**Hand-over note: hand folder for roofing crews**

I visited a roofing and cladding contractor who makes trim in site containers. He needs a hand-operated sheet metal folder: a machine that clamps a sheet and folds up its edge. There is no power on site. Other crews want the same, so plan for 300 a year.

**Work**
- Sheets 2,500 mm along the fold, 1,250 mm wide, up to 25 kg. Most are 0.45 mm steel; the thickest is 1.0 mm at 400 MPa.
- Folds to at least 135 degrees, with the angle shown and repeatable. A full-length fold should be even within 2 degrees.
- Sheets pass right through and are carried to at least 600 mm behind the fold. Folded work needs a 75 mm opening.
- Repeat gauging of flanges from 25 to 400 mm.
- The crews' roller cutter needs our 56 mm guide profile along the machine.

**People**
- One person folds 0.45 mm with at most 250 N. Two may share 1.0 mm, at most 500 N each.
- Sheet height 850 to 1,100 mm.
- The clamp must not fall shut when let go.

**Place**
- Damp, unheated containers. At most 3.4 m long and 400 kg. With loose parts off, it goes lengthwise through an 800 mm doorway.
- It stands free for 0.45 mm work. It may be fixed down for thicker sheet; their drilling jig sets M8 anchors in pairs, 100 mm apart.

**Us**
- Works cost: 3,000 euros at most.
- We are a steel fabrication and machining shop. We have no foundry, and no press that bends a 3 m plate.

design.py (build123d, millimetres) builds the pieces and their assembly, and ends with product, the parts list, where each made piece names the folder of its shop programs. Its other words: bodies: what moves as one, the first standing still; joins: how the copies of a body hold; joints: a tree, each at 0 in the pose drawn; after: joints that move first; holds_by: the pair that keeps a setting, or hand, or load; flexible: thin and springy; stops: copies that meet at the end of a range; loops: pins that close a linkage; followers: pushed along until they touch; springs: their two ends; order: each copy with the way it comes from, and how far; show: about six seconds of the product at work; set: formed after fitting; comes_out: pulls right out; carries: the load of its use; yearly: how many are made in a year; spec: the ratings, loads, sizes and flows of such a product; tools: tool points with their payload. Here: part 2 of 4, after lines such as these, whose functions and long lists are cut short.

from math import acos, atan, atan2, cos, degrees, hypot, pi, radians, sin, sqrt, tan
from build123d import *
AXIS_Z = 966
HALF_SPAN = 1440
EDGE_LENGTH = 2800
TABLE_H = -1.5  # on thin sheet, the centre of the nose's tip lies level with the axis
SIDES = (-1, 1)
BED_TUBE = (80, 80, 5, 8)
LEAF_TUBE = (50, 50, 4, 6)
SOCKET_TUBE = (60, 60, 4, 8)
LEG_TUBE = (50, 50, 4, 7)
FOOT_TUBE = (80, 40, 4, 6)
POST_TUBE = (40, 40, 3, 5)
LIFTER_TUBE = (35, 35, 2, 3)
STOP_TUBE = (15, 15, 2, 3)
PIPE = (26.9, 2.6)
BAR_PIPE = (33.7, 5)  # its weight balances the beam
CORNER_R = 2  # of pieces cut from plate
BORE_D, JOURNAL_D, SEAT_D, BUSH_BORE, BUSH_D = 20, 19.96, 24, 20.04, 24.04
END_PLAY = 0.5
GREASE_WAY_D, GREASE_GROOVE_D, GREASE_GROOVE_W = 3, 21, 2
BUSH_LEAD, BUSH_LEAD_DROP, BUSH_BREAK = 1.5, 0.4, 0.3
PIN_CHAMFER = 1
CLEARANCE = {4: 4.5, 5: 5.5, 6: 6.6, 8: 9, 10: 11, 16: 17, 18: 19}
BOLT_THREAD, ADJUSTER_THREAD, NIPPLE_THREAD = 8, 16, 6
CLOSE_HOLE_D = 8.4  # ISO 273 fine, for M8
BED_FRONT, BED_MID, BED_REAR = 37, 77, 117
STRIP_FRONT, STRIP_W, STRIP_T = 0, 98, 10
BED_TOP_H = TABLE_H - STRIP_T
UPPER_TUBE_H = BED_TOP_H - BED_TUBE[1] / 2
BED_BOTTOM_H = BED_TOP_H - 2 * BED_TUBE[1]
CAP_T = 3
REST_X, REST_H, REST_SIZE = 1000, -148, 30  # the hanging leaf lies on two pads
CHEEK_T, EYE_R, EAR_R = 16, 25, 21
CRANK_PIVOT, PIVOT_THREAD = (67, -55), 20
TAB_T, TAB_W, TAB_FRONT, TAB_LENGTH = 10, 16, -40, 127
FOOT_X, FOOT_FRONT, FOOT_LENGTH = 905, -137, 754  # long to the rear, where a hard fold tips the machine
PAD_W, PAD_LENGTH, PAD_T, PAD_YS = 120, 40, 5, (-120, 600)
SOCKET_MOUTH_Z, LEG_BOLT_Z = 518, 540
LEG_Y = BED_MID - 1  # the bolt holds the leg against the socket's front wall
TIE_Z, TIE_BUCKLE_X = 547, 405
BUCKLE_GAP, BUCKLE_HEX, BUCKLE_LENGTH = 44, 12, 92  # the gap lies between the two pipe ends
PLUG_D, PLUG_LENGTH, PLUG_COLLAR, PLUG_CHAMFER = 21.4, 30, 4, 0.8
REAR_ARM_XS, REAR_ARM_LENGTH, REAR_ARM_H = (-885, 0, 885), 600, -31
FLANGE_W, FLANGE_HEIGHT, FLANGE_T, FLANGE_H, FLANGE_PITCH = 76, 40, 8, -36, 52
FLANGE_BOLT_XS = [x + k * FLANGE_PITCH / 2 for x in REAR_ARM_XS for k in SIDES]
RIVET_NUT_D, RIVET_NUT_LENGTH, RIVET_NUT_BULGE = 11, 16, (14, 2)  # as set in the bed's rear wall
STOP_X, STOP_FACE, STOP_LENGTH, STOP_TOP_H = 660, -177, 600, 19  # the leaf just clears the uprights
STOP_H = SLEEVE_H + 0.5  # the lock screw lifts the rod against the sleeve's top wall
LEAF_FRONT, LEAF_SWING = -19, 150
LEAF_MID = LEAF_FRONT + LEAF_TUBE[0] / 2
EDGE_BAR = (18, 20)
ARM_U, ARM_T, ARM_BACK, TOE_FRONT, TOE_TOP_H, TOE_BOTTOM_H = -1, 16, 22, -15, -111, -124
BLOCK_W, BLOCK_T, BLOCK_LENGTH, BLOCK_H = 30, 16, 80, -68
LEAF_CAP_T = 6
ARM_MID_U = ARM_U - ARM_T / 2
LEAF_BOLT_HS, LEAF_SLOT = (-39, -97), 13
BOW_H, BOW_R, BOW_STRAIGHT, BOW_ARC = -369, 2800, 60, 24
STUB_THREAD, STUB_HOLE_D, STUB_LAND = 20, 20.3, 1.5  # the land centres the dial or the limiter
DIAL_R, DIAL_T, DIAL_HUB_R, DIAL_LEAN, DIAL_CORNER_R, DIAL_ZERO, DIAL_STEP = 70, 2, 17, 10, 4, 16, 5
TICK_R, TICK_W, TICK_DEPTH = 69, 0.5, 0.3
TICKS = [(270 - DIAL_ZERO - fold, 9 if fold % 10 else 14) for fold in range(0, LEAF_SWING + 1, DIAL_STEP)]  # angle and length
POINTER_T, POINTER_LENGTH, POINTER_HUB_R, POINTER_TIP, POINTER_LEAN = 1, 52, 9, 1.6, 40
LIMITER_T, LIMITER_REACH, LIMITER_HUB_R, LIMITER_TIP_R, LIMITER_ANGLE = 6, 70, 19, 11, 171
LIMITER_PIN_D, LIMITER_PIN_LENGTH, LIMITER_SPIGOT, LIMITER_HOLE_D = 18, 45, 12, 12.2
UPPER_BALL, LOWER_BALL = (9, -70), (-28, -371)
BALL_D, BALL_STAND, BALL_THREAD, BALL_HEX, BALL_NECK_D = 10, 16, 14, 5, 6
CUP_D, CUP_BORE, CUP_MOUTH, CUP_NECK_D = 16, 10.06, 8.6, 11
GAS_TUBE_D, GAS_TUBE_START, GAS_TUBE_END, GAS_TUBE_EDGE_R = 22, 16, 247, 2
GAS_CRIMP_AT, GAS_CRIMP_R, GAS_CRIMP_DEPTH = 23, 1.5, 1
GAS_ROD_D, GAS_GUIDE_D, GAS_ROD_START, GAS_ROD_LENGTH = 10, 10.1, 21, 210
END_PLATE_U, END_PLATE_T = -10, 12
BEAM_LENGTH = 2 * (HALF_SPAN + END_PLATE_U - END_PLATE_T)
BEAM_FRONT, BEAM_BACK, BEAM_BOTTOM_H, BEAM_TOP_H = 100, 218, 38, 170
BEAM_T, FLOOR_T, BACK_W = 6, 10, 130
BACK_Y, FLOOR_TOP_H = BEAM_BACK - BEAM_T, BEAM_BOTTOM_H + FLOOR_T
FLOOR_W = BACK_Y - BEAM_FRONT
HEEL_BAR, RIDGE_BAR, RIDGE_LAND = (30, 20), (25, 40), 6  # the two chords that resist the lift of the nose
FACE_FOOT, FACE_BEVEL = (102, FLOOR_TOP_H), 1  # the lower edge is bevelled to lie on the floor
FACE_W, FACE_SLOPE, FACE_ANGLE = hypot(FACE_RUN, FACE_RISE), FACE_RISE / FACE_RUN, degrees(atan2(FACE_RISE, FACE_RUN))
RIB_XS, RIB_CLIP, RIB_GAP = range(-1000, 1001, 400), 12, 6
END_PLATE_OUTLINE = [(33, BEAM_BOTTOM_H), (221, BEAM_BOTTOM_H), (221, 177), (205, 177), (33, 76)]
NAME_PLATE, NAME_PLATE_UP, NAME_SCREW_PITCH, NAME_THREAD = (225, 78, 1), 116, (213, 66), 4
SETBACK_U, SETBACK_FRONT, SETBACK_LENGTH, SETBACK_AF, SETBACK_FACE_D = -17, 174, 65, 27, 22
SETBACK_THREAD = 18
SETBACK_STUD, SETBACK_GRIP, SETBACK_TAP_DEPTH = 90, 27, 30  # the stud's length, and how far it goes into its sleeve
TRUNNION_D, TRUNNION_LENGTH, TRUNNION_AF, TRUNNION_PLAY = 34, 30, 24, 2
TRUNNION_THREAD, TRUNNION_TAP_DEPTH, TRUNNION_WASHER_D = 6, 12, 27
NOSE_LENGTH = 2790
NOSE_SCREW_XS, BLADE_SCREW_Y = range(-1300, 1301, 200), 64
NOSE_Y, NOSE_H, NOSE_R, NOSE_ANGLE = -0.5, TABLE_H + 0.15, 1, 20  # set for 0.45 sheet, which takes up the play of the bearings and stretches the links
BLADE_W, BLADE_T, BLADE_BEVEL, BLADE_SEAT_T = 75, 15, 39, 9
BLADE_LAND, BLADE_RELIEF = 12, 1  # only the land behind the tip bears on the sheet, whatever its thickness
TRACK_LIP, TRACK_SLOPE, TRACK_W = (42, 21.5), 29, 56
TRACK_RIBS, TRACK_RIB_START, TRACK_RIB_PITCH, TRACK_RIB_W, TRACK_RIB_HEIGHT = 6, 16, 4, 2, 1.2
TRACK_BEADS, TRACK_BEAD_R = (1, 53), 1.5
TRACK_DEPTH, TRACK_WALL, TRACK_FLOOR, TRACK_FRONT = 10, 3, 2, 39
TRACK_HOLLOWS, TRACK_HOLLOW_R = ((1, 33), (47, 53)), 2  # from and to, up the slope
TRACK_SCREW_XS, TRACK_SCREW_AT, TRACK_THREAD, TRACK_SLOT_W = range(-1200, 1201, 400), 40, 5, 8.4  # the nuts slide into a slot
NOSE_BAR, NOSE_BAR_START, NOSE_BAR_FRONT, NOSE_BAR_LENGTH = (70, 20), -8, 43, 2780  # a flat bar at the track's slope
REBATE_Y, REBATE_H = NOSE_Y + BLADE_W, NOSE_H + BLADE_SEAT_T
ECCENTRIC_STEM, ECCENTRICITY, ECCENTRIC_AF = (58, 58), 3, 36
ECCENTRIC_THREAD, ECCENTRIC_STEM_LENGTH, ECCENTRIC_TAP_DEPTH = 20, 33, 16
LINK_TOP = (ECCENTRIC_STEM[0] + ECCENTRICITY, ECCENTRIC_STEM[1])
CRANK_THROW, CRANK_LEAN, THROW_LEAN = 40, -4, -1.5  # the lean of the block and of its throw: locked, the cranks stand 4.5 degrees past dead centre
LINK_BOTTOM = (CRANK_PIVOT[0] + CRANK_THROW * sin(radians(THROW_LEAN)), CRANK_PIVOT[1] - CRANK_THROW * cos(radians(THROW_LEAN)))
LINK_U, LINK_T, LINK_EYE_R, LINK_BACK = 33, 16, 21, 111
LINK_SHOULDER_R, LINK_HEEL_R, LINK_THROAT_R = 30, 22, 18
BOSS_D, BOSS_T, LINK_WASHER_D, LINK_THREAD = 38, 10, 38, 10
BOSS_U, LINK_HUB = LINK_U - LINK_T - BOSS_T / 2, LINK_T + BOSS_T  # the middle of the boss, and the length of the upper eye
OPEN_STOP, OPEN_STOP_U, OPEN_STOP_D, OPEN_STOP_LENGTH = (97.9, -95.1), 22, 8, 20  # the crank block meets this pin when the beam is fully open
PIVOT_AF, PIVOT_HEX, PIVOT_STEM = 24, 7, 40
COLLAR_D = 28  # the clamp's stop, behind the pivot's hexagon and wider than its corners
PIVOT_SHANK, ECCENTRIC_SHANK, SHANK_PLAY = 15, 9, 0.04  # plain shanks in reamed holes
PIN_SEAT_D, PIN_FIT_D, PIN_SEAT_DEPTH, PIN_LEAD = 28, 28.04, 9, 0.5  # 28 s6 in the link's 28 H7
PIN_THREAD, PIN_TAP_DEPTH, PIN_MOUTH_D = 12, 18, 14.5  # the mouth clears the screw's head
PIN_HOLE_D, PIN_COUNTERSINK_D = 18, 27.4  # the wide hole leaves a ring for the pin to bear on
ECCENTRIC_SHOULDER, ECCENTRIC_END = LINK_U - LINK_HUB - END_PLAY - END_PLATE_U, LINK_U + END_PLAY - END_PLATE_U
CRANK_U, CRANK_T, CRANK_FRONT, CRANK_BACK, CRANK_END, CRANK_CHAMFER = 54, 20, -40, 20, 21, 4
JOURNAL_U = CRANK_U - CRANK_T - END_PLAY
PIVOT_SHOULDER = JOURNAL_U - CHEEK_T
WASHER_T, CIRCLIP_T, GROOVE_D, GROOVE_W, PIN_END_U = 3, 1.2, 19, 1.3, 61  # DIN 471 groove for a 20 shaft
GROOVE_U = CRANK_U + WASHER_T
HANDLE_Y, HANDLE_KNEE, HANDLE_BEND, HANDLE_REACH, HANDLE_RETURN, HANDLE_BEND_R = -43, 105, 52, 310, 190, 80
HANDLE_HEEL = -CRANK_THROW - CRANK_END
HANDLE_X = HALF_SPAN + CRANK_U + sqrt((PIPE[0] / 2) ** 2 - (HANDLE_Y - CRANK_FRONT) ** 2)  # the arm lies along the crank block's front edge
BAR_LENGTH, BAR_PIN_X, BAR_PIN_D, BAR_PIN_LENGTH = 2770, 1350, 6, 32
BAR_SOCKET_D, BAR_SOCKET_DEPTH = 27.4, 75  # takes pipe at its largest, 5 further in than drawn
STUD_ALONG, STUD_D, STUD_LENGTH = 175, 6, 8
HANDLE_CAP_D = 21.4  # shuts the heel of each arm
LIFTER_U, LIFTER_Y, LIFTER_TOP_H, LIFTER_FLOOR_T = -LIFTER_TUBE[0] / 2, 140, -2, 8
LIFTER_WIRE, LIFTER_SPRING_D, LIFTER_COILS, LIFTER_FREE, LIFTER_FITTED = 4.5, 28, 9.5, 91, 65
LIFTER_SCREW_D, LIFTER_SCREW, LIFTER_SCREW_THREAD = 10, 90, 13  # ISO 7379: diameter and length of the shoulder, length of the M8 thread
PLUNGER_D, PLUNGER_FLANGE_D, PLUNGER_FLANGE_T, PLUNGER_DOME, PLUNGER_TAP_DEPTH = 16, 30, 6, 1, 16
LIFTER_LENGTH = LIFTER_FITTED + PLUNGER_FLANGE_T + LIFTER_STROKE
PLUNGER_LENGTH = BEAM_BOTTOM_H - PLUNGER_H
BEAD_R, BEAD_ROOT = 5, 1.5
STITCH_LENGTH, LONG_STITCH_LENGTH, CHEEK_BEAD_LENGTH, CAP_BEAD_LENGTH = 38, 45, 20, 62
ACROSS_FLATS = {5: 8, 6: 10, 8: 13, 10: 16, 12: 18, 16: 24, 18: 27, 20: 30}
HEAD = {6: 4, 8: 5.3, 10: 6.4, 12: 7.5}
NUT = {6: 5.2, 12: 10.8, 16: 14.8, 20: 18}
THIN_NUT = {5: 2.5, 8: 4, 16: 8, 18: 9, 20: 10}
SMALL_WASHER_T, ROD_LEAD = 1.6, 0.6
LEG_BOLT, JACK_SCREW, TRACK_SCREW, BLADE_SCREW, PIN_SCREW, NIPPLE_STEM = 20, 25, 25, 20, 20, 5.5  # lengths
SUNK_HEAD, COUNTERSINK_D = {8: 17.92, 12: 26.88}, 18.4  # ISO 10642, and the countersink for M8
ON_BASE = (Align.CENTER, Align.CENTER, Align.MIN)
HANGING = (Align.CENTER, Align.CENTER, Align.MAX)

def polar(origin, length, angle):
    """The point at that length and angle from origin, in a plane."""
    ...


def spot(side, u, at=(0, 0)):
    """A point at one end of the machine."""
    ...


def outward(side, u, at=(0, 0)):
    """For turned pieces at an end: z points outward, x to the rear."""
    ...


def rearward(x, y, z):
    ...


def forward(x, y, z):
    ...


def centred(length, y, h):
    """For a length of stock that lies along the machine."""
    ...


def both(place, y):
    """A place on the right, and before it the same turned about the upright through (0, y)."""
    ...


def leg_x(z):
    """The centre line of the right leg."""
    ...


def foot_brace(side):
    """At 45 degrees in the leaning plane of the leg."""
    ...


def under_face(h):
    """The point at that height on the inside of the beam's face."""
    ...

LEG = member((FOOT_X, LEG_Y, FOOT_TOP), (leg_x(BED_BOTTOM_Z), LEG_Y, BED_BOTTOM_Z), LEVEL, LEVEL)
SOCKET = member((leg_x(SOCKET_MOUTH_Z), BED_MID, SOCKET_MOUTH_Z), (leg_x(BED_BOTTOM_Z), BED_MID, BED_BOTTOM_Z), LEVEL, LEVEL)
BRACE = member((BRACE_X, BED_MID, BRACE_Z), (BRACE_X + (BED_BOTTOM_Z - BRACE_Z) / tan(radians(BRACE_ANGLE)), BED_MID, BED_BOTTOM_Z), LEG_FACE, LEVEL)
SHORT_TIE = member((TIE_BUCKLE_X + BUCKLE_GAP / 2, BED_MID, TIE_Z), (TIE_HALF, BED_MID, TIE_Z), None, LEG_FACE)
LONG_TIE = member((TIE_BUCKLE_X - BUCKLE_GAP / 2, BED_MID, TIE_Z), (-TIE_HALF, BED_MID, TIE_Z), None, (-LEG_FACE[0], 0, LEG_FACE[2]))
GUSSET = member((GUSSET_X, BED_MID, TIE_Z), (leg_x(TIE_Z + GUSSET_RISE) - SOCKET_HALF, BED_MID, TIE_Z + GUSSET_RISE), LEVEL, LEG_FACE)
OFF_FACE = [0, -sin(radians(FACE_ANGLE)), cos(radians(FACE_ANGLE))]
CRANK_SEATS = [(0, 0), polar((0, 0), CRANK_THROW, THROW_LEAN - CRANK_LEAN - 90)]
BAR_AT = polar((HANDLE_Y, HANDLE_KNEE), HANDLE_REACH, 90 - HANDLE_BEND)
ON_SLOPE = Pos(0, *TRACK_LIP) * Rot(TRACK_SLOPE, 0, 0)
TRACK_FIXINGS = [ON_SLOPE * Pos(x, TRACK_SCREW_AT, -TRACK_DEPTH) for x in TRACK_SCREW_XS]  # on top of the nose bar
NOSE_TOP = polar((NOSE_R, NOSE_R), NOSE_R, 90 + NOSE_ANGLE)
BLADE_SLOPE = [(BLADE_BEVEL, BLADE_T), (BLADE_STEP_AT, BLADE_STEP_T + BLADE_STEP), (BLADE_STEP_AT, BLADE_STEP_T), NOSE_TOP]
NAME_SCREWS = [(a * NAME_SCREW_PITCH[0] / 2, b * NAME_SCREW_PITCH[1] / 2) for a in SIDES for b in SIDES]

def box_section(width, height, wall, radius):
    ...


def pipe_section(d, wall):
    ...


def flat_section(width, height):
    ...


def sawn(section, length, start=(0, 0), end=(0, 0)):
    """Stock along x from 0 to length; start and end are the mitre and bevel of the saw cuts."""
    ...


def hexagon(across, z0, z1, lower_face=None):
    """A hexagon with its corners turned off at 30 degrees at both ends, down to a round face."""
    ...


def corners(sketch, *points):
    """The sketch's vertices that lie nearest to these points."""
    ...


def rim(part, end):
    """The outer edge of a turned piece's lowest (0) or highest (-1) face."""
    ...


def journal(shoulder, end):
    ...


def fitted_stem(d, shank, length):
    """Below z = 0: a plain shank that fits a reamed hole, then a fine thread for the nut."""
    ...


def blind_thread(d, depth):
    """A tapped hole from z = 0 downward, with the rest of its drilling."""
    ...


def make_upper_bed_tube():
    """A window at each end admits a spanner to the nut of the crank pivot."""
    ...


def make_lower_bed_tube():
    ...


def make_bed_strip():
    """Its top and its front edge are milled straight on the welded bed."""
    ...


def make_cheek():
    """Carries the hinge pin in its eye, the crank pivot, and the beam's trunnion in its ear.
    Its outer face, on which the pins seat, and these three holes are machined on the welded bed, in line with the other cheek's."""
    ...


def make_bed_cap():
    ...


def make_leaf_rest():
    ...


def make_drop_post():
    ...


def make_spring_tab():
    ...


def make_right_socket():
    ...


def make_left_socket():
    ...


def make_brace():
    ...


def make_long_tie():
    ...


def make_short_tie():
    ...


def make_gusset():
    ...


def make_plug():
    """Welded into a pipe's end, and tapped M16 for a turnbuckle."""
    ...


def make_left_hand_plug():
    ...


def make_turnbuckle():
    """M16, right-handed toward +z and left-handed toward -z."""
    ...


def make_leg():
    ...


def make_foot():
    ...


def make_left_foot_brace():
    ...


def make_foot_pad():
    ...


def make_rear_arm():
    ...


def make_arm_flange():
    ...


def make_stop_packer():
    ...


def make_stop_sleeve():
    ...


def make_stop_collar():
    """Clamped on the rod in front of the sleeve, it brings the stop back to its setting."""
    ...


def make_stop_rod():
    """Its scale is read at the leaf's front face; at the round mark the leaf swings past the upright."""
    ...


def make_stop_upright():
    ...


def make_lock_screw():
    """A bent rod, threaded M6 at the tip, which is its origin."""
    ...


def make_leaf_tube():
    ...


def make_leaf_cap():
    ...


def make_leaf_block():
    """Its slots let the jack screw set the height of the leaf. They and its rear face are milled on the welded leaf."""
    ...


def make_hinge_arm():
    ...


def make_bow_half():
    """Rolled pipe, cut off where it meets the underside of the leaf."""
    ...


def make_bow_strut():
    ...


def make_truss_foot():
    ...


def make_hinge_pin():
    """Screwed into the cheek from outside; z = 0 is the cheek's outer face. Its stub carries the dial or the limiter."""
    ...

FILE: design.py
def make_dial():
    """A half disc with a hub, engraved every 5 degrees on its top face; x points to the rear and y up."""
    with BuildPart() as dial:
        with BuildSketch() as outline:
            Circle(DIAL_R)
            split(bisect_by=Plane.YZ.rotated((0, 0, -DIAL_LEAN)), keep=Keep.BOTTOM)
            Circle(DIAL_HUB_R)
            fillet(corners(outline, *[polar((0, 0), side * r, 90 - DIAL_LEAN) for r in (DIAL_HUB_R, DIAL_R) for side in SIDES]), DIAL_CORNER_R)
            Circle(STUB_HOLE_D / 2, mode=Mode.SUBTRACT)
        extrude(amount=DIAL_T)
        with BuildSketch(Plane.XY.offset(DIAL_T)):
            for angle, length in TICKS:
                with PolarLocations(TICK_R, 1, angle):
                    Rectangle(length, TICK_W, align=(Align.MAX, Align.CENTER))
        extrude(amount=-TICK_DEPTH, mode=Mode.SUBTRACT)
    return dial.part


def make_pointer():
    with BuildPart() as pointer:
        with BuildSketch():
            Circle(POINTER_HUB_R)
            Polygon((-POINTER_HUB_R, 0), (POINTER_HUB_R, 0), (POINTER_TIP / 2, POINTER_LENGTH), (-POINTER_TIP / 2, POINTER_LENGTH), align=None)
            Circle(CLOSE_HOLE_D / 2, mode=Mode.SUBTRACT)
        extrude(amount=POINTER_T)
    return pointer.part


def make_limiter_lever():
    hub, tip, end = LIMITER_HUB_R, LIMITER_TIP_R, (LIMITER_REACH, 0)
    flank = degrees(acos((hub - tip) / LIMITER_REACH))
    with BuildPart() as lever:
        with BuildSketch():
            with BuildLine():
                CenterArc((0, 0), hub, flank, 360 - 2 * flank)
                Line(polar((0, 0), hub, -flank), polar(end, tip, -flank))
                CenterArc(end, tip, -flank, 2 * flank)
                Line(polar(end, tip, flank), polar((0, 0), hub, flank))
            make_face()
            Circle(STUB_HOLE_D / 2, mode=Mode.SUBTRACT)
            with Locations(end):
                Circle(LIMITER_HOLE_D / 2, mode=Mode.SUBTRACT)
        extrude(amount=LIMITER_T)
    return lever.part


def make_limiter_pin():
    with BuildPart() as pin:
        Cylinder(LIMITER_PIN_D / 2, LIMITER_PIN_LENGTH, align=HANGING)
        Cylinder(LIMITER_SPIGOT / 2, LIMITER_T, align=ON_BASE)
        chamfer(rim(pin, 0) + rim(pin, -1), PIN_CHAMFER)
    return pin.part


# ---------------------------------------------------------------- Clamping beam


def make_beam_floor():
    return sawn(flat_section(FLOOR_W, FLOOR_T), BEAM_LENGTH)


def make_beam_back():
    return sawn(flat_section(BEAM_T, BACK_W), BEAM_LENGTH)


def make_heel_bar():
    return sawn(flat_section(*HEEL_BAR), BEAM_LENGTH)


def make_ridge_bar():
    """Welded along the top of the back; the face lies on its bevel."""
    with BuildPart() as bar:
        with Locations((0, BACK_Y, BEAM_TOP_H)):
            Box(BEAM_LENGTH, *RIDGE_BAR, align=(Align.CENTER, Align.MAX, Align.MAX))
        split(bisect_by=Plane((0, *under_face(BEAM_TOP_H)), z_dir=OFF_FACE), keep=Keep.BOTTOM)
    return bar.part


def make_beam_face():
    with BuildPart() as plate:
        with BuildSketch(Plane.YZ):
            Polygon((0, FACE_BEVEL), (FACE_BEVEL / FACE_SLOPE, 0), (FACE_W, 0), (FACE_W, BEAM_T), (0, BEAM_T), align=None)
        extrude(amount=BEAM_LENGTH / 2, both=True)
        with Locations([(x, NAME_PLATE_UP + y, BEAM_T) for x, y in NAME_SCREWS]):
            Hole(NAME_THREAD / 2)
    return plate.part


def make_beam_rib():
    """Its notches clear the two bars and the long seams, and vent the rooms between the ribs."""
    toe, top = under_face(FLOOR_TOP_H), under_face(BEAM_TOP_H - RIDGE_BAR[1] - RIB_GAP)
    heel_y, heel_h = BACK_Y - HEEL_BAR[0] - RIB_GAP, FLOOR_TOP_H + HEEL_BAR[1] + RIB_GAP
    with BuildPart() as rib:
        with BuildSketch(Plane.YZ) as outline:
            Polygon(toe, (heel_y, FLOOR_TOP_H), (heel_y, heel_h), (BACK_Y, heel_h), (BACK_Y, top[1]), top, align=None)
            chamfer(corners(outline, toe), RIB_CLIP)
            fillet(corners(outline, (heel_y, heel_h)), RIB_GAP)
        extrude(amount=BEAM_T / 2, both=True)
    return rib.part


def make_end_plate():
    """Its outer face and the eccentric's seat are machined on the welded beam."""
    with BuildPart() as plate:
        with BuildSketch(Plane.YZ) as outline:
            Polygon(*END_PLATE_OUTLINE, align=None)
            fillet(outline.vertices(), CORNER_R)
            with Locations(ECCENTRIC_STEM):
                Circle(ECCENTRIC_THREAD / 2, mode=Mode.SUBTRACT)
        extrude(amount=END_PLATE_T / 2, both=True)
    return plate.part


def make_nose_bar():
    """Welded to the front of the floor. Its rebate is milled on the welded beam; the shoulder keeps the blade straight and takes the leaf's thrust."""
    with BuildPart() as bar:
        with Locations(ON_SLOPE * Pos(0, NOSE_BAR_START, -TRACK_DEPTH)):
            Box(NOSE_BAR_LENGTH, *NOSE_BAR, align=(Align.CENTER, Align.MIN, Align.MAX))
        split(bisect_by=Plane.XZ.offset(-BEAM_FRONT), keep=Keep.TOP)
        split(bisect_by=Plane.XZ.offset(-NOSE_BAR_FRONT), keep=Keep.BOTTOM)
        with Locations((0, REBATE_Y, REBATE_H)):
            Box(NOSE_LENGTH, BLADE_W, NOSE_BAR[1], align=(Align.CENTER, Align.MAX, Align.MAX), mode=Mode.SUBTRACT)
        with Locations([(x, BLADE_SCREW_Y, REBATE_H) for x in NOSE_SCREW_XS]):
            Hole(BOLT_THREAD / 2)
        with Locations(TRACK_FIXINGS):
            Hole(CLEARANCE[TRACK_THREAD] / 2)
    return bar.part


def track_section():
    slope = Location(TRACK_LIP, TRACK_SLOPE)
    crest = polar(TRACK_LIP, TRACK_W, TRACK_SLOPE)
    heel = polar(crest, TRACK_DEPTH, TRACK_SLOPE - 90)
    toe = (TRACK_FRONT, heel[1] - (heel[0] - TRACK_FRONT) * tan(radians(TRACK_SLOPE)))
    room, under_top = TRACK_DEPTH - TRACK_WALL - TRACK_FLOOR, (Align.CENTER, Align.MAX)
    with BuildSketch() as section:
        Polygon(toe, heel, crest, TRACK_LIP, (TRACK_FRONT, NOSE_H + BLADE_T), align=None)
        with Locations(slope):
            with Locations([(TRACK_RIB_START + k * TRACK_RIB_PITCH, 0) for k in range(TRACK_RIBS)]):
                Rectangle(TRACK_RIB_W, 2 * TRACK_RIB_HEIGHT)
            with Locations([(at, 0) for at in TRACK_BEADS]):
                Circle(TRACK_BEAD_R)
            for start, end in TRACK_HOLLOWS:
                with Locations(((start + end) / 2, -TRACK_WALL)):
                    RectangleRounded(end - start, room, TRACK_HOLLOW_R, align=under_top, mode=Mode.SUBTRACT)
            with Locations((TRACK_SCREW_AT, -TRACK_WALL)):
                Rectangle(TRACK_SLOT_W, room, align=under_top, mode=Mode.SUBTRACT)
                Rectangle(CLEARANCE[TRACK_THREAD], TRACK_DEPTH, align=under_top, mode=Mode.SUBTRACT)
    return section.sketch


def make_cutter_track():
    """A hollow extrusion; a roller cutter runs between the beads of its ribbed top."""
    with BuildPart() as track:
        extrude(Plane.YZ * track_section(), amount=NOSE_LENGTH / 2, both=True)
    return track.part


def make_nose_blade():
    """The sheet is folded round its bevelled and rounded tip; its origin lies under the tip."""
    with BuildPart() as blade:
        with BuildSketch(Plane.YZ):
            with BuildLine():
                Polyline((NOSE_R, 0), (BLADE_LAND, 0), (BLADE_LAND, BLADE_RELIEF), (BLADE_W, BLADE_RELIEF), (BLADE_W, BLADE_SEAT_T), (BLADE_BEVEL, BLADE_SEAT_T), *BLADE_SLOPE)
                ThreePointArc(NOSE_TOP, (0, NOSE_R), (NOSE_R, 0))
            make_face()
        extrude(amount=NOSE_LENGTH / 2, both=True)
        with Locations([Pos(x, BLADE_SCREW_Y - NOSE_Y, BLADE_RELIEF) * Rot(180, 0, 0) for x in NOSE_SCREW_XS]):
            CounterSinkHole(CLEARANCE[BOLT_THREAD] / 2, COUNTERSINK_D / 2, BLADE_SEAT_T, 90)
    return blade.part


def make_name_plate():
    with BuildPart() as plate:
        with BuildSketch():
            RectangleRounded(*NAME_PLATE[:2], CORNER_R)
            with Locations(NAME_SCREWS):
                Circle(CLEARANCE[NAME_THREAD] / 2, mode=Mode.SUBTRACT)
        extrude(amount=NAME_PLATE[2])
    return plate.part


def make_setback_sleeve():
    """Welded under the end plate, and tapped M18 x 1.5 for the stud whose two nuts set the nose back from the leaf."""
    with BuildPart() as sleeve:
        add(hexagon(SETBACK_AF, 0, SETBACK_LENGTH, SETBACK_FACE_D))
        add(Pos(0, 0, SETBACK_LENGTH) * blind_thread(SETBACK_THREAD, SETBACK_TAP_DEPTH), mode=Mode.SUBTRACT)
    return sleeve.part


def make_trunnion():
    """The setback stud passes through its flats; z = 0 is the cheek's inner face."""
    with BuildPart() as trunnion:
        with BuildSketch(Plane.XY.offset(-TRUNNION_PLAY)):
            Circle(TRUNNION_D / 2)
            Rectangle(TRUNNION_AF, TRUNNION_D + 2, mode=Mode.INTERSECT)
        extrude(amount=-TRUNNION_LENGTH)
        add(journal(-TRUNNION_PLAY, CHEEK_T + END_PLAY))
        add(Pos(0, 0, CHEEK_T + END_PLAY) * blind_thread(TRUNNION_THREAD, TRUNNION_TAP_DEPTH), mode=Mode.SUBTRACT)
        with Locations(Plane.YZ):
            with Locations((0, SETBACK_U)):
                Hole(CLEARANCE[SETBACK_THREAD] / 2)
    return trunnion.part


# ---------------------------------------------------------------- Clamp


def make_eccentric():
    """Turned by its hexagon to set the grip, then locked by its nut; z = 0 is the end plate's outer face."""
    with BuildPart() as eccentric:
        add(hexagon(ECCENTRIC_AF, 0, ECCENTRIC_END))
        split(bisect_by=Plane.XY.offset(ECCENTRIC_SHOULDER), keep=Keep.BOTTOM)
        add(fitted_stem(ECCENTRIC_THREAD, ECCENTRIC_SHANK, ECCENTRIC_STEM_LENGTH))
        add(Pos(ECCENTRICITY, 0, 0) * journal(ECCENTRIC_SHOULDER, ECCENTRIC_END))
        add(Pos(ECCENTRICITY, 0, ECCENTRIC_END) * blind_thread(LINK_THREAD, ECCENTRIC_TAP_DEPTH), mode=Mode.SUBTRACT)
    return eccentric.part


def link_outline():
    throat = CRANK_PIVOT[0] + COLLAR_D / 2
    top, bottom = LINK_TOP[1] + LINK_EYE_R, LINK_BOTTOM[1] - LINK_EYE_R
    with BuildSketch() as outline:
        Polygon((LINK_BOTTOM[0], bottom), (LINK_BACK, bottom), (LINK_BACK, top), (LINK_TOP[0], top), (throat, LINK_TOP[1]), (throat, LINK_BOTTOM[1]), align=None)
        with Locations(LINK_TOP, LINK_BOTTOM):
            Circle(LINK_EYE_R)
        fillet(corners(outline, (LINK_BACK, top)), LINK_SHOULDER_R)
        fillet(corners(outline, (LINK_BACK, bottom)), LINK_HEEL_R)
        fillet(corners(outline, (throat, LINK_TOP[1]), (throat, LINK_BOTTOM[1])), LINK_THROAT_R)
    return outline.sketch


def make_right_link():
    """Its back passes behind the crank pivot, and rests on the pivot's collar when the clamp is locked. It is milled all over, in one with its boss,
    from plate that is bought hardened and tempered to 30 HRC, and nothing is welded to it. At capacity it pulls with 9.2 kN, and its throat has 300 MPa."""
    with BuildPart() as link:
        extrude(Plane.YZ * link_outline(), amount=LINK_T / 2, both=True)
        with BuildSketch(Plane.YZ.offset(-LINK_T / 2)):
            with Locations(LINK_TOP):
                Circle(BOSS_D / 2)
        extrude(amount=-BOSS_T)
        chamfer(link.faces().sort_by(Axis.X)[0].edges(), PIN_CHAMFER)
        with Locations(Plane.YZ.offset(LINK_T / 2)):
            with Locations(LINK_TOP):
                Hole(SEAT_D / 2)
            with Locations(LINK_BOTTOM):
                Hole(PIN_SEAT_D / 2, PIN_SEAT_DEPTH)
            with Locations(OPEN_STOP):
                Hole(OPEN_STOP_D / 2)
        with Locations(Plane((-LINK_T / 2, *LINK_BOTTOM), z_dir=(-1, 0, 0))):
            CounterSinkHole(PIN_HOLE_D / 2, PIN_COUNTERSINK_D / 2, LINK_T, 90)
        with Locations(forward(-LINK_HUB / 2, *LINK_TOP)):
            Cylinder(NIPPLE_THREAD / 2, BOSS_D, align=ON_BASE, mode=Mode.SUBTRACT)  # M6 for a DIN 71412 nipple
    return link.part


def make_left_link():
    with BuildPart() as link:
        mirror(make_right_link(), Plane.YZ)
    return link.part


def crank_journal(u):
    """The journal for a crank block, with its circlip groove, on a pin whose z = 0 lies at u."""
    with BuildPart() as pin:
        add(journal(JOURNAL_U - u, PIN_END_U - u))
        with BuildSketch(Plane.XY.offset(GROOVE_U - u)):
            Circle(BORE_D)
            Circle(GROOVE_D / 2, mode=Mode.SUBTRACT)
        extrude(amount=GROOVE_W, mode=Mode.SUBTRACT)
    return pin.part


def make_crank_pivot():
    """The link stops on its round collar, however the pivot is turned as its nut is tightened. z = 0 is the cheek's outer face."""
    with BuildPart() as pivot:
        Cylinder(COLLAR_D / 2, PIVOT_SHOULDER - PIVOT_HEX, align=ON_BASE)
        add(hexagon(PIVOT_AF, 0, PIVOT_SHOULDER))
        add(fitted_stem(PIVOT_THREAD, PIVOT_SHANK, PIVOT_STEM))
        add(crank_journal(CHEEK_T))
    return pivot.part


def make_crank_pin():
    """Its butt is pressed into the link's lower eye, and drawn onto the floor of that seat with 45 kN by a screw from the other side.
    The ring that it bears on stays shut up to 220 N m without the fit's help; at capacity it has 185. z = 0 is the link's outer face."""
    with BuildPart() as pin:
        with Locations((0, 0, -PIN_SEAT_DEPTH)):
            Cylinder(PIN_FIT_D / 2, PIN_SEAT_DEPTH + JOURNAL_U - LINK_U, align=ON_BASE)
        chamfer(rim(pin, 0), PIN_LEAD)
        add(crank_journal(LINK_U))
        with Locations(Plane.YX.offset(PIN_SEAT_DEPTH)):
            add(blind_thread(PIN_THREAD, PIN_TAP_DEPTH), mode=Mode.SUBTRACT)
            CounterSinkHole(PIN_THREAD / 2, PIN_MOUTH_D / 2, PIN_SEAT_DEPTH, 90)
    return pin.part


def make_lifter_tube():
    return sawn(box_section(*LIFTER_TUBE), LIFTER_LENGTH)


def make_lifter_floor():
    with BuildPart() as floor:
        with BuildSketch():
            RectangleRounded(*LIFTER_TUBE[:2], LIFTER_TUBE[3])
            Circle(CLEARANCE[LIFTER_SCREW_D] / 2, mode=Mode.SUBTRACT)
        extrude(amount=LIFTER_FLOOR_T)
    return floor.part


def make_lifter_plunger():
    """Its flange runs in the tube, on top of the spring; its domed tip slides under the end plate without harm to the coat."""
    flange, edge = PLUNGER_FLANGE_D / 2, (PLUNGER_D / 2, PLUNGER_LENGTH - PLUNGER_DOME)
    with BuildPart() as plunger:
        with BuildSketch(Plane.XZ):
            with BuildLine():
                Polyline((0, PLUNGER_LENGTH), (0, 0), (flange, 0), (flange, PLUNGER_FLANGE_T), (PLUNGER_D / 2, PLUNGER_FLANGE_T), edge)
                TangentArc((0, PLUNGER_LENGTH), edge, tangent=(1, 0))
            make_face()
        revolve(axis=Axis.Z)
        chamfer(rim(plunger, 0) + rim(plunger, 1), PIN_CHAMFER)
        add(Rot(180, 0, 0) * blind_thread(BOLT_THREAD, PLUNGER_TAP_DEPTH), mode=Mode.SUBTRACT)
    return plunger.part


def make_lifter_spring():
    """It presses with 880 N under the locked beam, whose weight puts 640 N on it, and with 305 N at the top of its stroke."""
    return washer(LIFTER_SPRING_D - 2 * LIFTER_WIRE, LIFTER_SPRING_D, LIFTER_FITTED)


def make_crank_block():
    """Its origin is the fixed pivot; the crank pin lies below it."""
    with BuildPart() as block:
        with BuildSketch(Plane.YZ) as outline:
            with Locations(((CRANK_FRONT + CRANK_BACK) / 2, -CRANK_THROW / 2)):
                Rectangle(CRANK_BACK - CRANK_FRONT, CRANK_THROW + 2 * CRANK_END)
            chamfer(outline.vertices().group_by(Axis.X)[-1], CRANK_CHAMFER)
        extrude(amount=CRANK_T / 2, both=True)
        with Locations(Plane.YZ):
            with Locations(CRANK_SEATS):
                Hole(SEAT_D / 2)
        with Locations([rearward(0, *at) for at in CRANK_SEATS]):
            Cylinder(GREASE_WAY_D / 2, CRANK_BACK, align=ON_BASE, mode=Mode.SUBTRACT)  # oil holes
    return block.part


def make_right_handle_arm():
    """Its origin lies on the crank pivot's axis; its inward end plugs into the bar, through whose hole it is drilled on the machine."""
    with BuildPart() as arm:
        with BuildLine() as path:
            FilletPolyline((0, HANDLE_Y, HANDLE_HEEL), (0, HANDLE_Y, HANDLE_KNEE), (0, *BAR_AT), (-HANDLE_RETURN, *BAR_AT), radius=HANDLE_BEND_R)
        sweep(Plane(path.line @ 0, z_dir=path.line % 0) * pipe_section(*PIPE), path=path.line)
        with Locations((BAR_PIN_X - HANDLE_X, *BAR_AT)):
            Cylinder(BAR_PIN_D / 2, BAR_PIPE[0], mode=Mode.SUBTRACT)
    return arm.part


def make_left_handle_arm():
    with BuildPart() as arm:
        mirror(make_right_handle_arm(), Plane.YZ)
    return arm.part


def make_handle_stud():
    with BuildPart() as stud:
        Cylinder(STUD_D / 2, STUD_LENGTH, align=ON_BASE)
        chamfer(rim(stud, -1), PIN_CHAMFER)
    return stud.part


def make_handle_cap():
    with BuildPart() as cap:
        Cylinder(HANDLE_CAP_D / 2, CAP_T, align=ON_BASE)
    return cap.part


def make_handle_bar():
    with BuildPart() as bar:
        add(sawn(pipe_section(*BAR_PIPE), BAR_LENGTH))
        with Locations(Plane.ZY, Plane.YZ.offset(BAR_LENGTH)):
            Hole(BAR_SOCKET_D / 2, BAR_SOCKET_DEPTH)
        with Locations([(BAR_LENGTH / 2 + side * BAR_PIN_X, 0, 0) for side in SIDES]):
            Hole(BAR_PIN_D / 2)
    return bar.part


def bush(length, groove=0):
    """A bronze bush with a groove for grease at that place along z; grease or oil comes in there along +x."""
    end, bore, outside = length / 2, BUSH_BORE / 2, BUSH_D / 2

    def half(way):
        flank = groove + way * GREASE_GROOVE_W / 2
        return [(GREASE_GROOVE_D / 2, flank), (bore, flank), (bore, way * (end - BUSH_BREAK)), (bore + BUSH_BREAK, way * end),
                (outside - BUSH_LEAD_DROP, way * end), (outside, way * (end - BUSH_LEAD))]

    with BuildPart() as sleeve:
        with BuildSketch(Plane.YZ):
            Polygon(*half(1), *reversed(half(-1)), align=None)
        revolve(axis=Axis.Z)
        with Locations((0, 0, groove)):
            Cylinder(GREASE_WAY_D / 2, BUSH_D, rotation=(0, 90, 0), align=ON_BASE, mode=Mode.SUBTRACT)
    return sleeve.part


def make_hinge_bush():
    return bush(ARM_T)


def make_trunnion_bush():
    return bush(CHEEK_T)


def make_link_bush():
    return bush(LINK_HUB, groove=-LINK_T / 2)


def make_crank_bush():
    return bush(CRANK_T)


def washer(bore, outside, thickness):
    with BuildPart() as ring:
        Cylinder(outside / 2, thickness, align=ON_BASE)
        Hole(bore / 2)
    return ring.part


def make_trunnion_washer():
    return washer(CLEARANCE[TRUNNION_THREAD], TRUNNION_WASHER_D, WASHER_T)


def make_link_washer():
    return washer(CLEARANCE[LINK_THREAD], LINK_WASHER_D, WASHER_T)


# ---------------------------------------------------------------- Weld beads


def bead(length, parent, centre=(0, 0)):
    """Weld metal along x, with a round crown about centre and round ends, as far as it stands outside the section of the parent metal."""
    with BuildPart() as weld:
        with BuildSketch(Plane((0, *centre), x_dir=(1, 0, 0), z_dir=(0, 0, 1))):
            SlotOverall(length, 2 * BEAD_R)
            split(bisect_by=Plane.XZ, keep=Keep.BOTTOM)
        revolve(axis=Axis((0, *centre), (1, 0, 0)))
        extrude(Plane.YZ * parent, amount=length, both=True, mode=Mode.SUBTRACT)
    return weld.part


def flare_stitch(length, tube, under_bar=False):
    """In the groove between two stacked tubes, or between a tube and a flush bar or post; the origin lies on the seam, in their front face."""
    width, height, _, radius = tube
    with BuildSketch() as parent:
        RectangleRounded(width, height, radius, align=(Align.MIN, Align.MAX))
        if under_bar:
            Rectangle(*EDGE_BAR, align=(Align.MIN, Align.MIN))
        else:
            mirror(about=Plane.XZ)
        with Locations((radius - sqrt(radius * BEAD_ROOT), 0)):
            Rectangle(width / 2, height, align=(Align.MIN, Align.CENTER))
    return bead(length, parent.sketch, (BEAD_R - BEAD_ROOT, -BEAD_ROOT if under_bar else 0))

def make_wide_stitch():
    return flare_stitch(STITCH_LENGTH, BED_TUBE)


def make_leaf_stitch():
    return flare_stitch(STITCH_LENGTH, LEAF_TUBE)


def make_edge_stitch():
    return flare_stitch(LONG_STITCH_LENGTH, LEAF_TUBE, under_bar=True)


def make_narrow_stitch():
    """Between the beam's floor and the foot of its face."""
    with BuildSketch() as parent:
        with Locations((BEAM_FRONT - FACE_FOOT[0], 0)):
            Rectangle(FLOOR_W, FLOOR_T, align=(Align.MIN, Align.MAX))
        Rectangle(FACE_W, 2 * (BEAM_T - FACE_BEVEL), FACE_ANGLE, align=(Align.MIN, Align.CENTER))
    return bead(LONG_STITCH_LENGTH, parent.sketch, (BEAD_ROOT / 2, 0))


def make_block_bead():
    """Over the step from the leaf's cap down to its block; the origin lies in the corner, and y points outward."""
    with BuildSketch() as parent:
        Rectangle(BLOCK_W, BLOCK_T, align=(Align.MIN, Align.MAX))
        with Locations((0, -LEAF_FRONT - BLOCK_T)):
            Rectangle(LEAF_CAP_T, LEAF_TUBE[0], align=(Align.MAX, Align.MAX))
    return bead(BLOCK_LENGTH - 2 * BEAD_ROOT, parent.sketch, (0, -BEAD_ROOT / 2))


def make_sleeve_bead():
    """Between the end plate and the setback sleeve; the origin lies on the plate's lower outer edge, and y points outward."""
    with BuildSketch() as parent:
        Rectangle(END_PLATE_T, SETBACK_AF, align=(Align.MAX, Align.MIN))
        with Locations((SETBACK_U - END_PLATE_U, -SETBACK_AF / 2)):
            RegularPolygon(SETBACK_AF / 2, 6, major_radius=False)
    return bead(LONG_STITCH_LENGTH, parent.sketch, (0, -BEAD_ROOT / 2))


def make_arm_bead():
    """Between the crank block's front face and the handle arm; the origin lies on the block's edge, and y points outward."""
    with BuildSketch() as parent:
        Rectangle(2 * CRANK_T, CRANK_T, align=(Align.CENTER, Align.MAX))
        with Locations((HANDLE_X - HALF_SPAN - CRANK_U, CRANK_FRONT - HANDLE_Y)):
            Circle(PIPE[0] / 2)
    return bead(CRANK_THROW + 2 * (CRANK_END - BEAD_ROOT), parent.sketch, (BEAD_ROOT / 3, -BEAD_ROOT / 3))


def make_post_bead():
    return flare_stitch(STITCH_LENGTH, BED_TUBE, under_bar=True)


def make_edge_bead():
    """Across the end of the edge bar, on top of the leaf; the origin lies in the corner, and y points outward."""
    with BuildSketch() as parent:
        Rectangle(*LEAF_TUBE[:2], align=(Align.CENTER, Align.MAX))
        Rectangle(*EDGE_BAR, align=(Align.MAX, Align.MIN))
    return bead(EDGE_BAR[0] - BEAD_ROOT, parent.sketch, (BEAD_ROOT / 3, -BEAD_ROOT / 3))


def make_cap_bead():
    """Round an upright edge of the bed cap; the origin lies on that edge, and y points outward."""
    with BuildSketch() as parent:
        Rectangle(*BED_TUBE[:2], align=(Align.MAX, Align.MAX))
    return bead(CAP_BEAD_LENGTH, parent.sketch, (-CAP_T, -CAP_T))


def make_step_bead():
    """Over the step from the bed cap down to the drop post; the origin lies in the corner, and y points outward."""
    with BuildSketch() as parent:
        Rectangle(*POST_TUBE[:2], align=(Align.MAX, Align.CENTER))
        Rectangle(CAP_T, POST_TUBE[1] / 2, align=(Align.MIN, Align.MIN))
    return bead(POST_TUBE[0] - BED_TUBE[3], parent.sketch, (-BEAD_ROOT / 3, -BEAD_ROOT / 2))


def make_cheek_bead():
    """Up the cheek's inner face, across the groove between the bed's tubes; the origin lies on their seam, and y points outward."""
    width, height, _, radius = BED_TUBE
    with BuildSketch() as cheek:
        Rectangle(CHEEK_T, width, align=(Align.MIN, Align.CENTER))
    with BuildPart() as weld:
        add(bead(CHEEK_BEAD_LENGTH, cheek.sketch, (-2 * BEAD_ROOT, -BEAD_ROOT / 3)))
        with BuildSketch(Plane.XZ):
            with GridLocations(height, 0, 2, 1):
                RectangleRounded(height, width, radius, align=(Align.CENTER, Align.MAX))
        extrude(amount=CHEEK_T, both=True, mode=Mode.SUBTRACT)
    return weld.part


# ---------------------------------------------------------------- Bought parts


def hex_bolt(d, length):
    with BuildPart() as bolt:
        Cylinder(d / 2, length, align=HANGING)
        chamfer(rim(bolt, 0), ROD_LEAD)
        add(hexagon(ACROSS_FLATS[d], 0, HEAD[d]))
    return bolt.part


def hex_nut(d, height):
    with BuildPart() as nut:
        add(hexagon(ACROSS_FLATS[d], 0, height))
        Hole(d / 2)
    return nut.part


def socket_screw(d, length, head, key, depth):
    """head: its outline as (r, z), from the shank to the rim of the top face."""
    top = head[-1][1]
    with BuildPart() as screw:
        with BuildSketch(Plane.XZ):
            Polygon((0, -length), (d / 2 - 0.5, -length), (d / 2, 0.5 - length), *head, (0, top), align=None)
        revolve(axis=Axis.Z)
        with BuildSketch(Plane.XY.offset(top)):
            RegularPolygon(key / 2, 6, major_radius=False)
        extrude(amount=-depth, mode=Mode.SUBTRACT)
    return screw.part


def make_track_screw():
    return socket_screw(5, TRACK_SCREW, [(2.5, 0), (4.25, 0), (4.25, 4.5), (3.85, 5)], 4, 2.7)


def make_lifter_screw():
    """A shoulder screw, tight in the plunger; it runs in the lifter's floor, where its head ends the stroke."""
    r = LIFTER_SCREW_D / 2
    return socket_screw(BOLT_THREAD, LIFTER_SCREW + LIFTER_SCREW_THREAD, [(BOLT_THREAD / 2, -LIFTER_SCREW), (r, -LIFTER_SCREW), (r, 0), (8, 0), (8, 6.3), (7.3, 7)], 5, 4.2)


def make_stop_pin():
    with BuildPart() as pin:
        Cylinder(OPEN_STOP_D / 2, OPEN_STOP_LENGTH, align=ON_BASE)
        chamfer(rim(pin, 0) + rim(pin, -1), 0.8)
    return pin.part


def sunk_screw(d, length, key, depth):
    return socket_screw(d, length, [(d / 2, (d - SUNK_HEAD[d]) / 2), (SUNK_HEAD[d] / 2, 0)], key, depth)


def make_blade_screw():
    return sunk_screw(BOLT_THREAD, BLADE_SCREW, 5, 3.5)


def make_pin_screw():
    return sunk_screw(PIN_THREAD, PIN_SCREW, 8, 4.5)


def make_plate_screw():
    return socket_screw(4, 6, [(2, 0), (3.8, 0), (3.8, 0.3), (3.4, 0.9), (1.6, 2.2)], 2.5, 1.3)


def threaded_rod(d, length):
    with BuildPart() as rod:
        Cylinder(d / 2, length, align=HANGING)
        chamfer(rim(rod, 0) + rim(rod, -1), ROD_LEAD)
    return rod.part


def make_rivet_nut():
    """As set: flush at z = 0, with its bulge behind the wall and its thread behind the bulge."""
    d, thickness = RIVET_NUT_BULGE
    with BuildPart() as nut:
        Cylinder(RIVET_NUT_D / 2, RIVET_NUT_LENGTH, align=HANGING)
        with Locations((0, 0, -BED_TUBE[2])):
            Cylinder(d / 2, thickness, align=HANGING)
        CounterBoreHole(BOLT_THREAD / 2, CLEARANCE[BOLT_THREAD] / 2, BED_TUBE[2] + thickness)
    return nut.part


def make_spring_pin():
    with BuildPart() as pin:
        Cylinder(BAR_PIN_D / 2, BAR_PIN_LENGTH)
        Hole(3.6 / 2)
    return pin.part


def make_circlip():
    with BuildPart() as clip:
        with BuildSketch():
            with Locations((0.5, 0)):
                Circle(11.6)
            with Locations((-11.3, 3), (-11.3, -3)):
                Circle(2.3)
                Circle(1, mode=Mode.SUBTRACT)
            Circle(GROOVE_D / 2, mode=Mode.SUBTRACT)
            Rectangle(15, 1.8, align=(Align.MAX, Align.CENTER), mode=Mode.SUBTRACT)
        extrude(amount=CIRCLIP_T)
    return clip.part


def make_grease_nipple():
    with BuildPart() as nipple:
        with BuildSketch(Plane.XZ):
            Polygon((0, -NIPPLE_STEM), (NIPPLE_THREAD / 2, -NIPPLE_STEM), (NIPPLE_THREAD / 2, 3), (2.3, 4), (2.3, 5), (3.25, 6.3), (3.25, 7.3), (2, 9.5), (0, 9.5), align=None)
        revolve(axis=Axis.Z)
        add(hexagon(7, 0, 3))
        Hole(1.5 / 2)
    return nipple.part


def make_ball_stud():
    with BuildPart() as stud:
        Cylinder(BOLT_THREAD / 2, BALL_THREAD, align=HANGING)
        add(hexagon(ACROSS_FLATS[BOLT_THREAD], 0, BALL_HEX))
        Cylinder(BALL_NECK_D / 2, BALL_STAND, align=ON_BASE)
        with Locations((0, 0, BALL_STAND)):
            Sphere(BALL_D / 2)
    return stud.part


def ball_socket(neck):
    """The end of a gas spring: round a ball at the origin, open toward -x, with its neck along z."""
    with BuildPart() as socket:
        Sphere(CUP_D / 2)
        Cylinder(CUP_NECK_D / 2, neck, align=ON_BASE)
        Sphere(CUP_BORE / 2, rotation=(0, 90, 0), mode=Mode.SUBTRACT)
        Cylinder(CUP_MOUTH / 2, CUP_D, rotation=(0, -90, 0), align=ON_BASE, mode=Mode.SUBTRACT)
    return socket.part


def make_gas_spring_tube():
    with BuildPart() as tube:
        with Locations((0, 0, GAS_TUBE_START)):
            Cylinder(GAS_TUBE_D / 2, GAS_TUBE_END - GAS_TUBE_START, align=ON_BASE)
        fillet(rim(tube, 0) + rim(tube, -1), GAS_TUBE_EDGE_R)
        with Locations((0, 0, GAS_TUBE_END - GAS_CRIMP_AT)):
            Torus(GAS_TUBE_D / 2 + GAS_CRIMP_R - GAS_CRIMP_DEPTH, GAS_CRIMP_R, mode=Mode.SUBTRACT)  # the crimp behind the rod's seal
        with Locations((0, 0, GAS_TUBE_END)):
            Hole(GAS_GUIDE_D / 2, GAS_ROD_LENGTH)
        add(ball_socket(GAS_TUBE_START))
    return tube.part


def make_gas_spring_rod():
    with BuildPart() as rod:
        add(ball_socket(GAS_ROD_START))
        with Locations((0, 0, GAS_ROD_START)):
            Cylinder(GAS_ROD_D / 2, GAS_ROD_LENGTH - GAS_ROD_START, align=ON_BASE)
    return rod.part


if __name__ == "__main__":
    ALONG_Y, DOWNWARD = Rot(0, 0, 90), Rot(0, 90, 0)
    cheek, bed_cap, leaf_rest, drop_post, spring_tab = make_cheek(), make_bed_cap(), make_leaf_rest(), make_drop_post(), make_spring_tab()
    brace, gusset, leg, foot, foot_pad = make_brace(), make_gusset(), make_leg(), make_foot(), make_foot_pad()
    plug, left_hand_plug, turnbuckle = make_plug(), make_left_hand_plug(), make_turnbuckle()
    rear_arm, arm_flange = make_rear_arm(), make_arm_flange()
    stop_packer, stop_sleeve, stop_rod, stop_upright, lock_screw = make_stop_packer(), make_stop_sleeve(), make_stop_rod(), make_stop_upright(), make_lock_screw()
    stop_collar = make_stop_collar()
    leaf_tube, leaf_cap, leaf_block, hinge_arm, hinge_pin = make_leaf_tube(), make_leaf_cap(), make_leaf_block(), make_hinge_arm(), make_hinge_pin()
    bow_half, bow_strut, truss_foot = make_bow_half(), make_bow_strut(), make_truss_foot()
    beam_rib, end_plate, setback_sleeve, trunnion, eccentric = make_beam_rib(), make_end_plate(), make_setback_sleeve(), make_trunnion(), make_eccentric()
    crank_pivot, crank_pin, pin_screw, crank_block, handle_stud = make_crank_pivot(), make_crank_pin(), make_pin_screw(), make_crank_block(), make_handle_stud()
    hinge_bush, trunnion_bush, link_bush, crank_bush = make_hinge_bush(), make_trunnion_bush(), make_link_bush(), make_crank_bush()
    trunnion_washer, link_washer, stop_pin, handle_cap = make_trunnion_washer(), make_link_washer(), make_stop_pin(), make_handle_cap()
    lifter_tube, lifter_floor, lifter_plunger = make_lifter_tube(), make_lifter_floor(), make_lifter_plunger()
    lifter_spring, lifter_screw = make_lifter_spring(), make_lifter_screw()
    wide_stitch, leaf_stitch, edge_stitch, narrow_stitch = make_wide_stitch(), make_leaf_stitch(), make_edge_stitch(), make_narrow_stitch()
    block_bead, sleeve_bead, arm_bead, post_bead = make_block_bead(), make_sleeve_bead(), make_arm_bead(), make_post_bead()
    edge_bead, cap_bead, step_bead, cheek_bead = make_edge_bead(), make_cap_bead(), make_step_bead(), make_cheek_bead()
    track_nut, setback_nut, eccentric_nut = hex_nut(5, THIN_NUT[5]), hex_nut(18, THIN_NUT[18]), hex_nut(20, NUT[20])
    gas_tube, gas_rod, ball_stud, nipple, circlip = make_gas_spring_tube(), make_gas_spring_rod(), make_ball_stud(), make_grease_nipple(), make_circlip()
    track_screw, blade_screw, plate_screw, spring_pin = make_track_screw(), make_blade_screw(), make_plate_screw(), make_spring_pin()
    washer_8, washer_20, nut_16, thin_nut_20 = washer(CLOSE_HOLE_D, 16, SMALL_WASHER_T), washer(21, 37, WASHER_T), hex_nut(16, NUT[16]), hex_nut(20, THIN_NUT[20])
    flange_bolt, leaf_bolt, thin_nut_16, rivet_nut = hex_bolt(8, 25), hex_bolt(8, 35), hex_nut(16, THIN_NUT[16]), make_rivet_nut()

    buckles = [Pos(TIE_BUCKLE_X, BED_MID, TIE_Z) * Rot(0, -90, 0), Pos(0, LEAF_MID, AXIS_Z + BOW_H) * Rot(0, 90, 0)]
    stop_corners = [Pos(s * STOP_X, STOP_FACE - STOP_TUBE[1] / 2, AXIS_Z + STOP_H) for s in SIDES]
    flange_seats = [rearward(x, BED_REAR + FLANGE_T, AXIS_Z + REAR_ARM_H) for x in FLANGE_BOLT_XS]
    leaf_seats = [forward(*spot(s, ARM_MID_U, (-BLOCK_T, h))) for s in SIDES for h in LEAF_BOLT_HS]
    pointer_seat, leaf_seats[1] = leaf_seats[1], leaf_seats[1] * Pos(0, 0, POINTER_T)
    crank_ends = [outward(s, CRANK_U, at) for s in SIDES for at in (CRANK_PIVOT, LINK_BOTTOM)]

    assembly = Compound(children=[
        centred(2 * HALF_SPAN, BED_MID, UPPER_TUBE_H) * make_upper_bed_tube(),  # Upper bed tube-1
        centred(2 * HALF_SPAN, BED_MID, BED_BOTTOM_H + BED_TUBE[1] / 2) * make_lower_bed_tube(),  # Lower bed tube-1
        centred(EDGE_LENGTH, STRIP_FRONT + STRIP_W / 2, (TABLE_H + BED_TOP_H) / 2) * make_bed_strip(),  # Bed strip-1
        *[Pos(spot(s, CHEEK_T / 2)) * cheek for s in SIDES],  # Cheek
        *[Pos(spot(s, CAP_T / 2, (BED_MID, BED_BOTTOM_H))) * bed_cap for s in SIDES],  # Bed cap
        *[forward(s * REST_X, BED_FRONT, AXIS_Z + REST_H) * leaf_rest for s in SIDES],  # Leaf rest
        *[Pos(spot(s, -POST_TUBE[0] / 2, (BED_FRONT + POST_TUBE[0] / 2, BED_BOTTOM_H))) * DOWNWARD * drop_post for s in SIDES],  # Drop post
        *[Pos(spot(s, TAB_T / 2, (0, LOWER_BALL[1]))) * spring_tab for s in SIDES],  # Spring tab

        both(SOCKET["place"], BED_MID)[0] * make_left_socket(),  # Left socket-1
        SOCKET["place"] * make_right_socket(),  # Right socket-1
        *[place * brace for place in both(BRACE["place"], BED_MID)],  # Brace
        LONG_TIE["place"] * make_long_tie(),  # Long tie-1
        SHORT_TIE["place"] * make_short_tie(),  # Short tie-1
        *[place * gusset for place in both(GUSSET["place"], BED_MID)],  # Gusset
        *[place * turnbuckle for place in buckles],  # Turnbuckle
        *[place * Pos(0, 0, BUCKLE_GAP / 2) * plug for place in buckles],  # Plug
        *[place * Rot(180, 0, 0) * Pos(0, 0, BUCKLE_GAP / 2) * left_hand_plug for place in buckles],  # Left hand plug
        *[place * Pos(0, 0, BUCKLE_GAP / 2 - PLUG_COLLAR - THIN_NUT[16]) * thin_nut_16 for place in buckles],  # Buckle nut
        *[rearward(s * leg_x(LEG_BOLT_Z), BED_MID + SOCKET_TUBE[0] / 2, LEG_BOLT_Z) * hex_nut(12, NUT[12]) for s in SIDES],  # Socket nut
        *[rearward(s * leg_x(LEG_BOLT_Z), LEG_Y + LEG_TUBE[0] / 2 + LEG_BOLT, LEG_BOLT_Z) * hex_bolt(12, LEG_BOLT) for s in SIDES],  # Leg bolt
        *[place * leg for place in both(LEG["place"], LEG_Y)],  # Leg
        *[Pos(s * FOOT_X, FOOT_FRONT, PAD_T + FOOT_TUBE[1] / 2) * ALONG_Y * foot for s in SIDES],  # Foot
        foot_brace(-1)["place"] * make_left_foot_brace(),  # Left foot brace-1
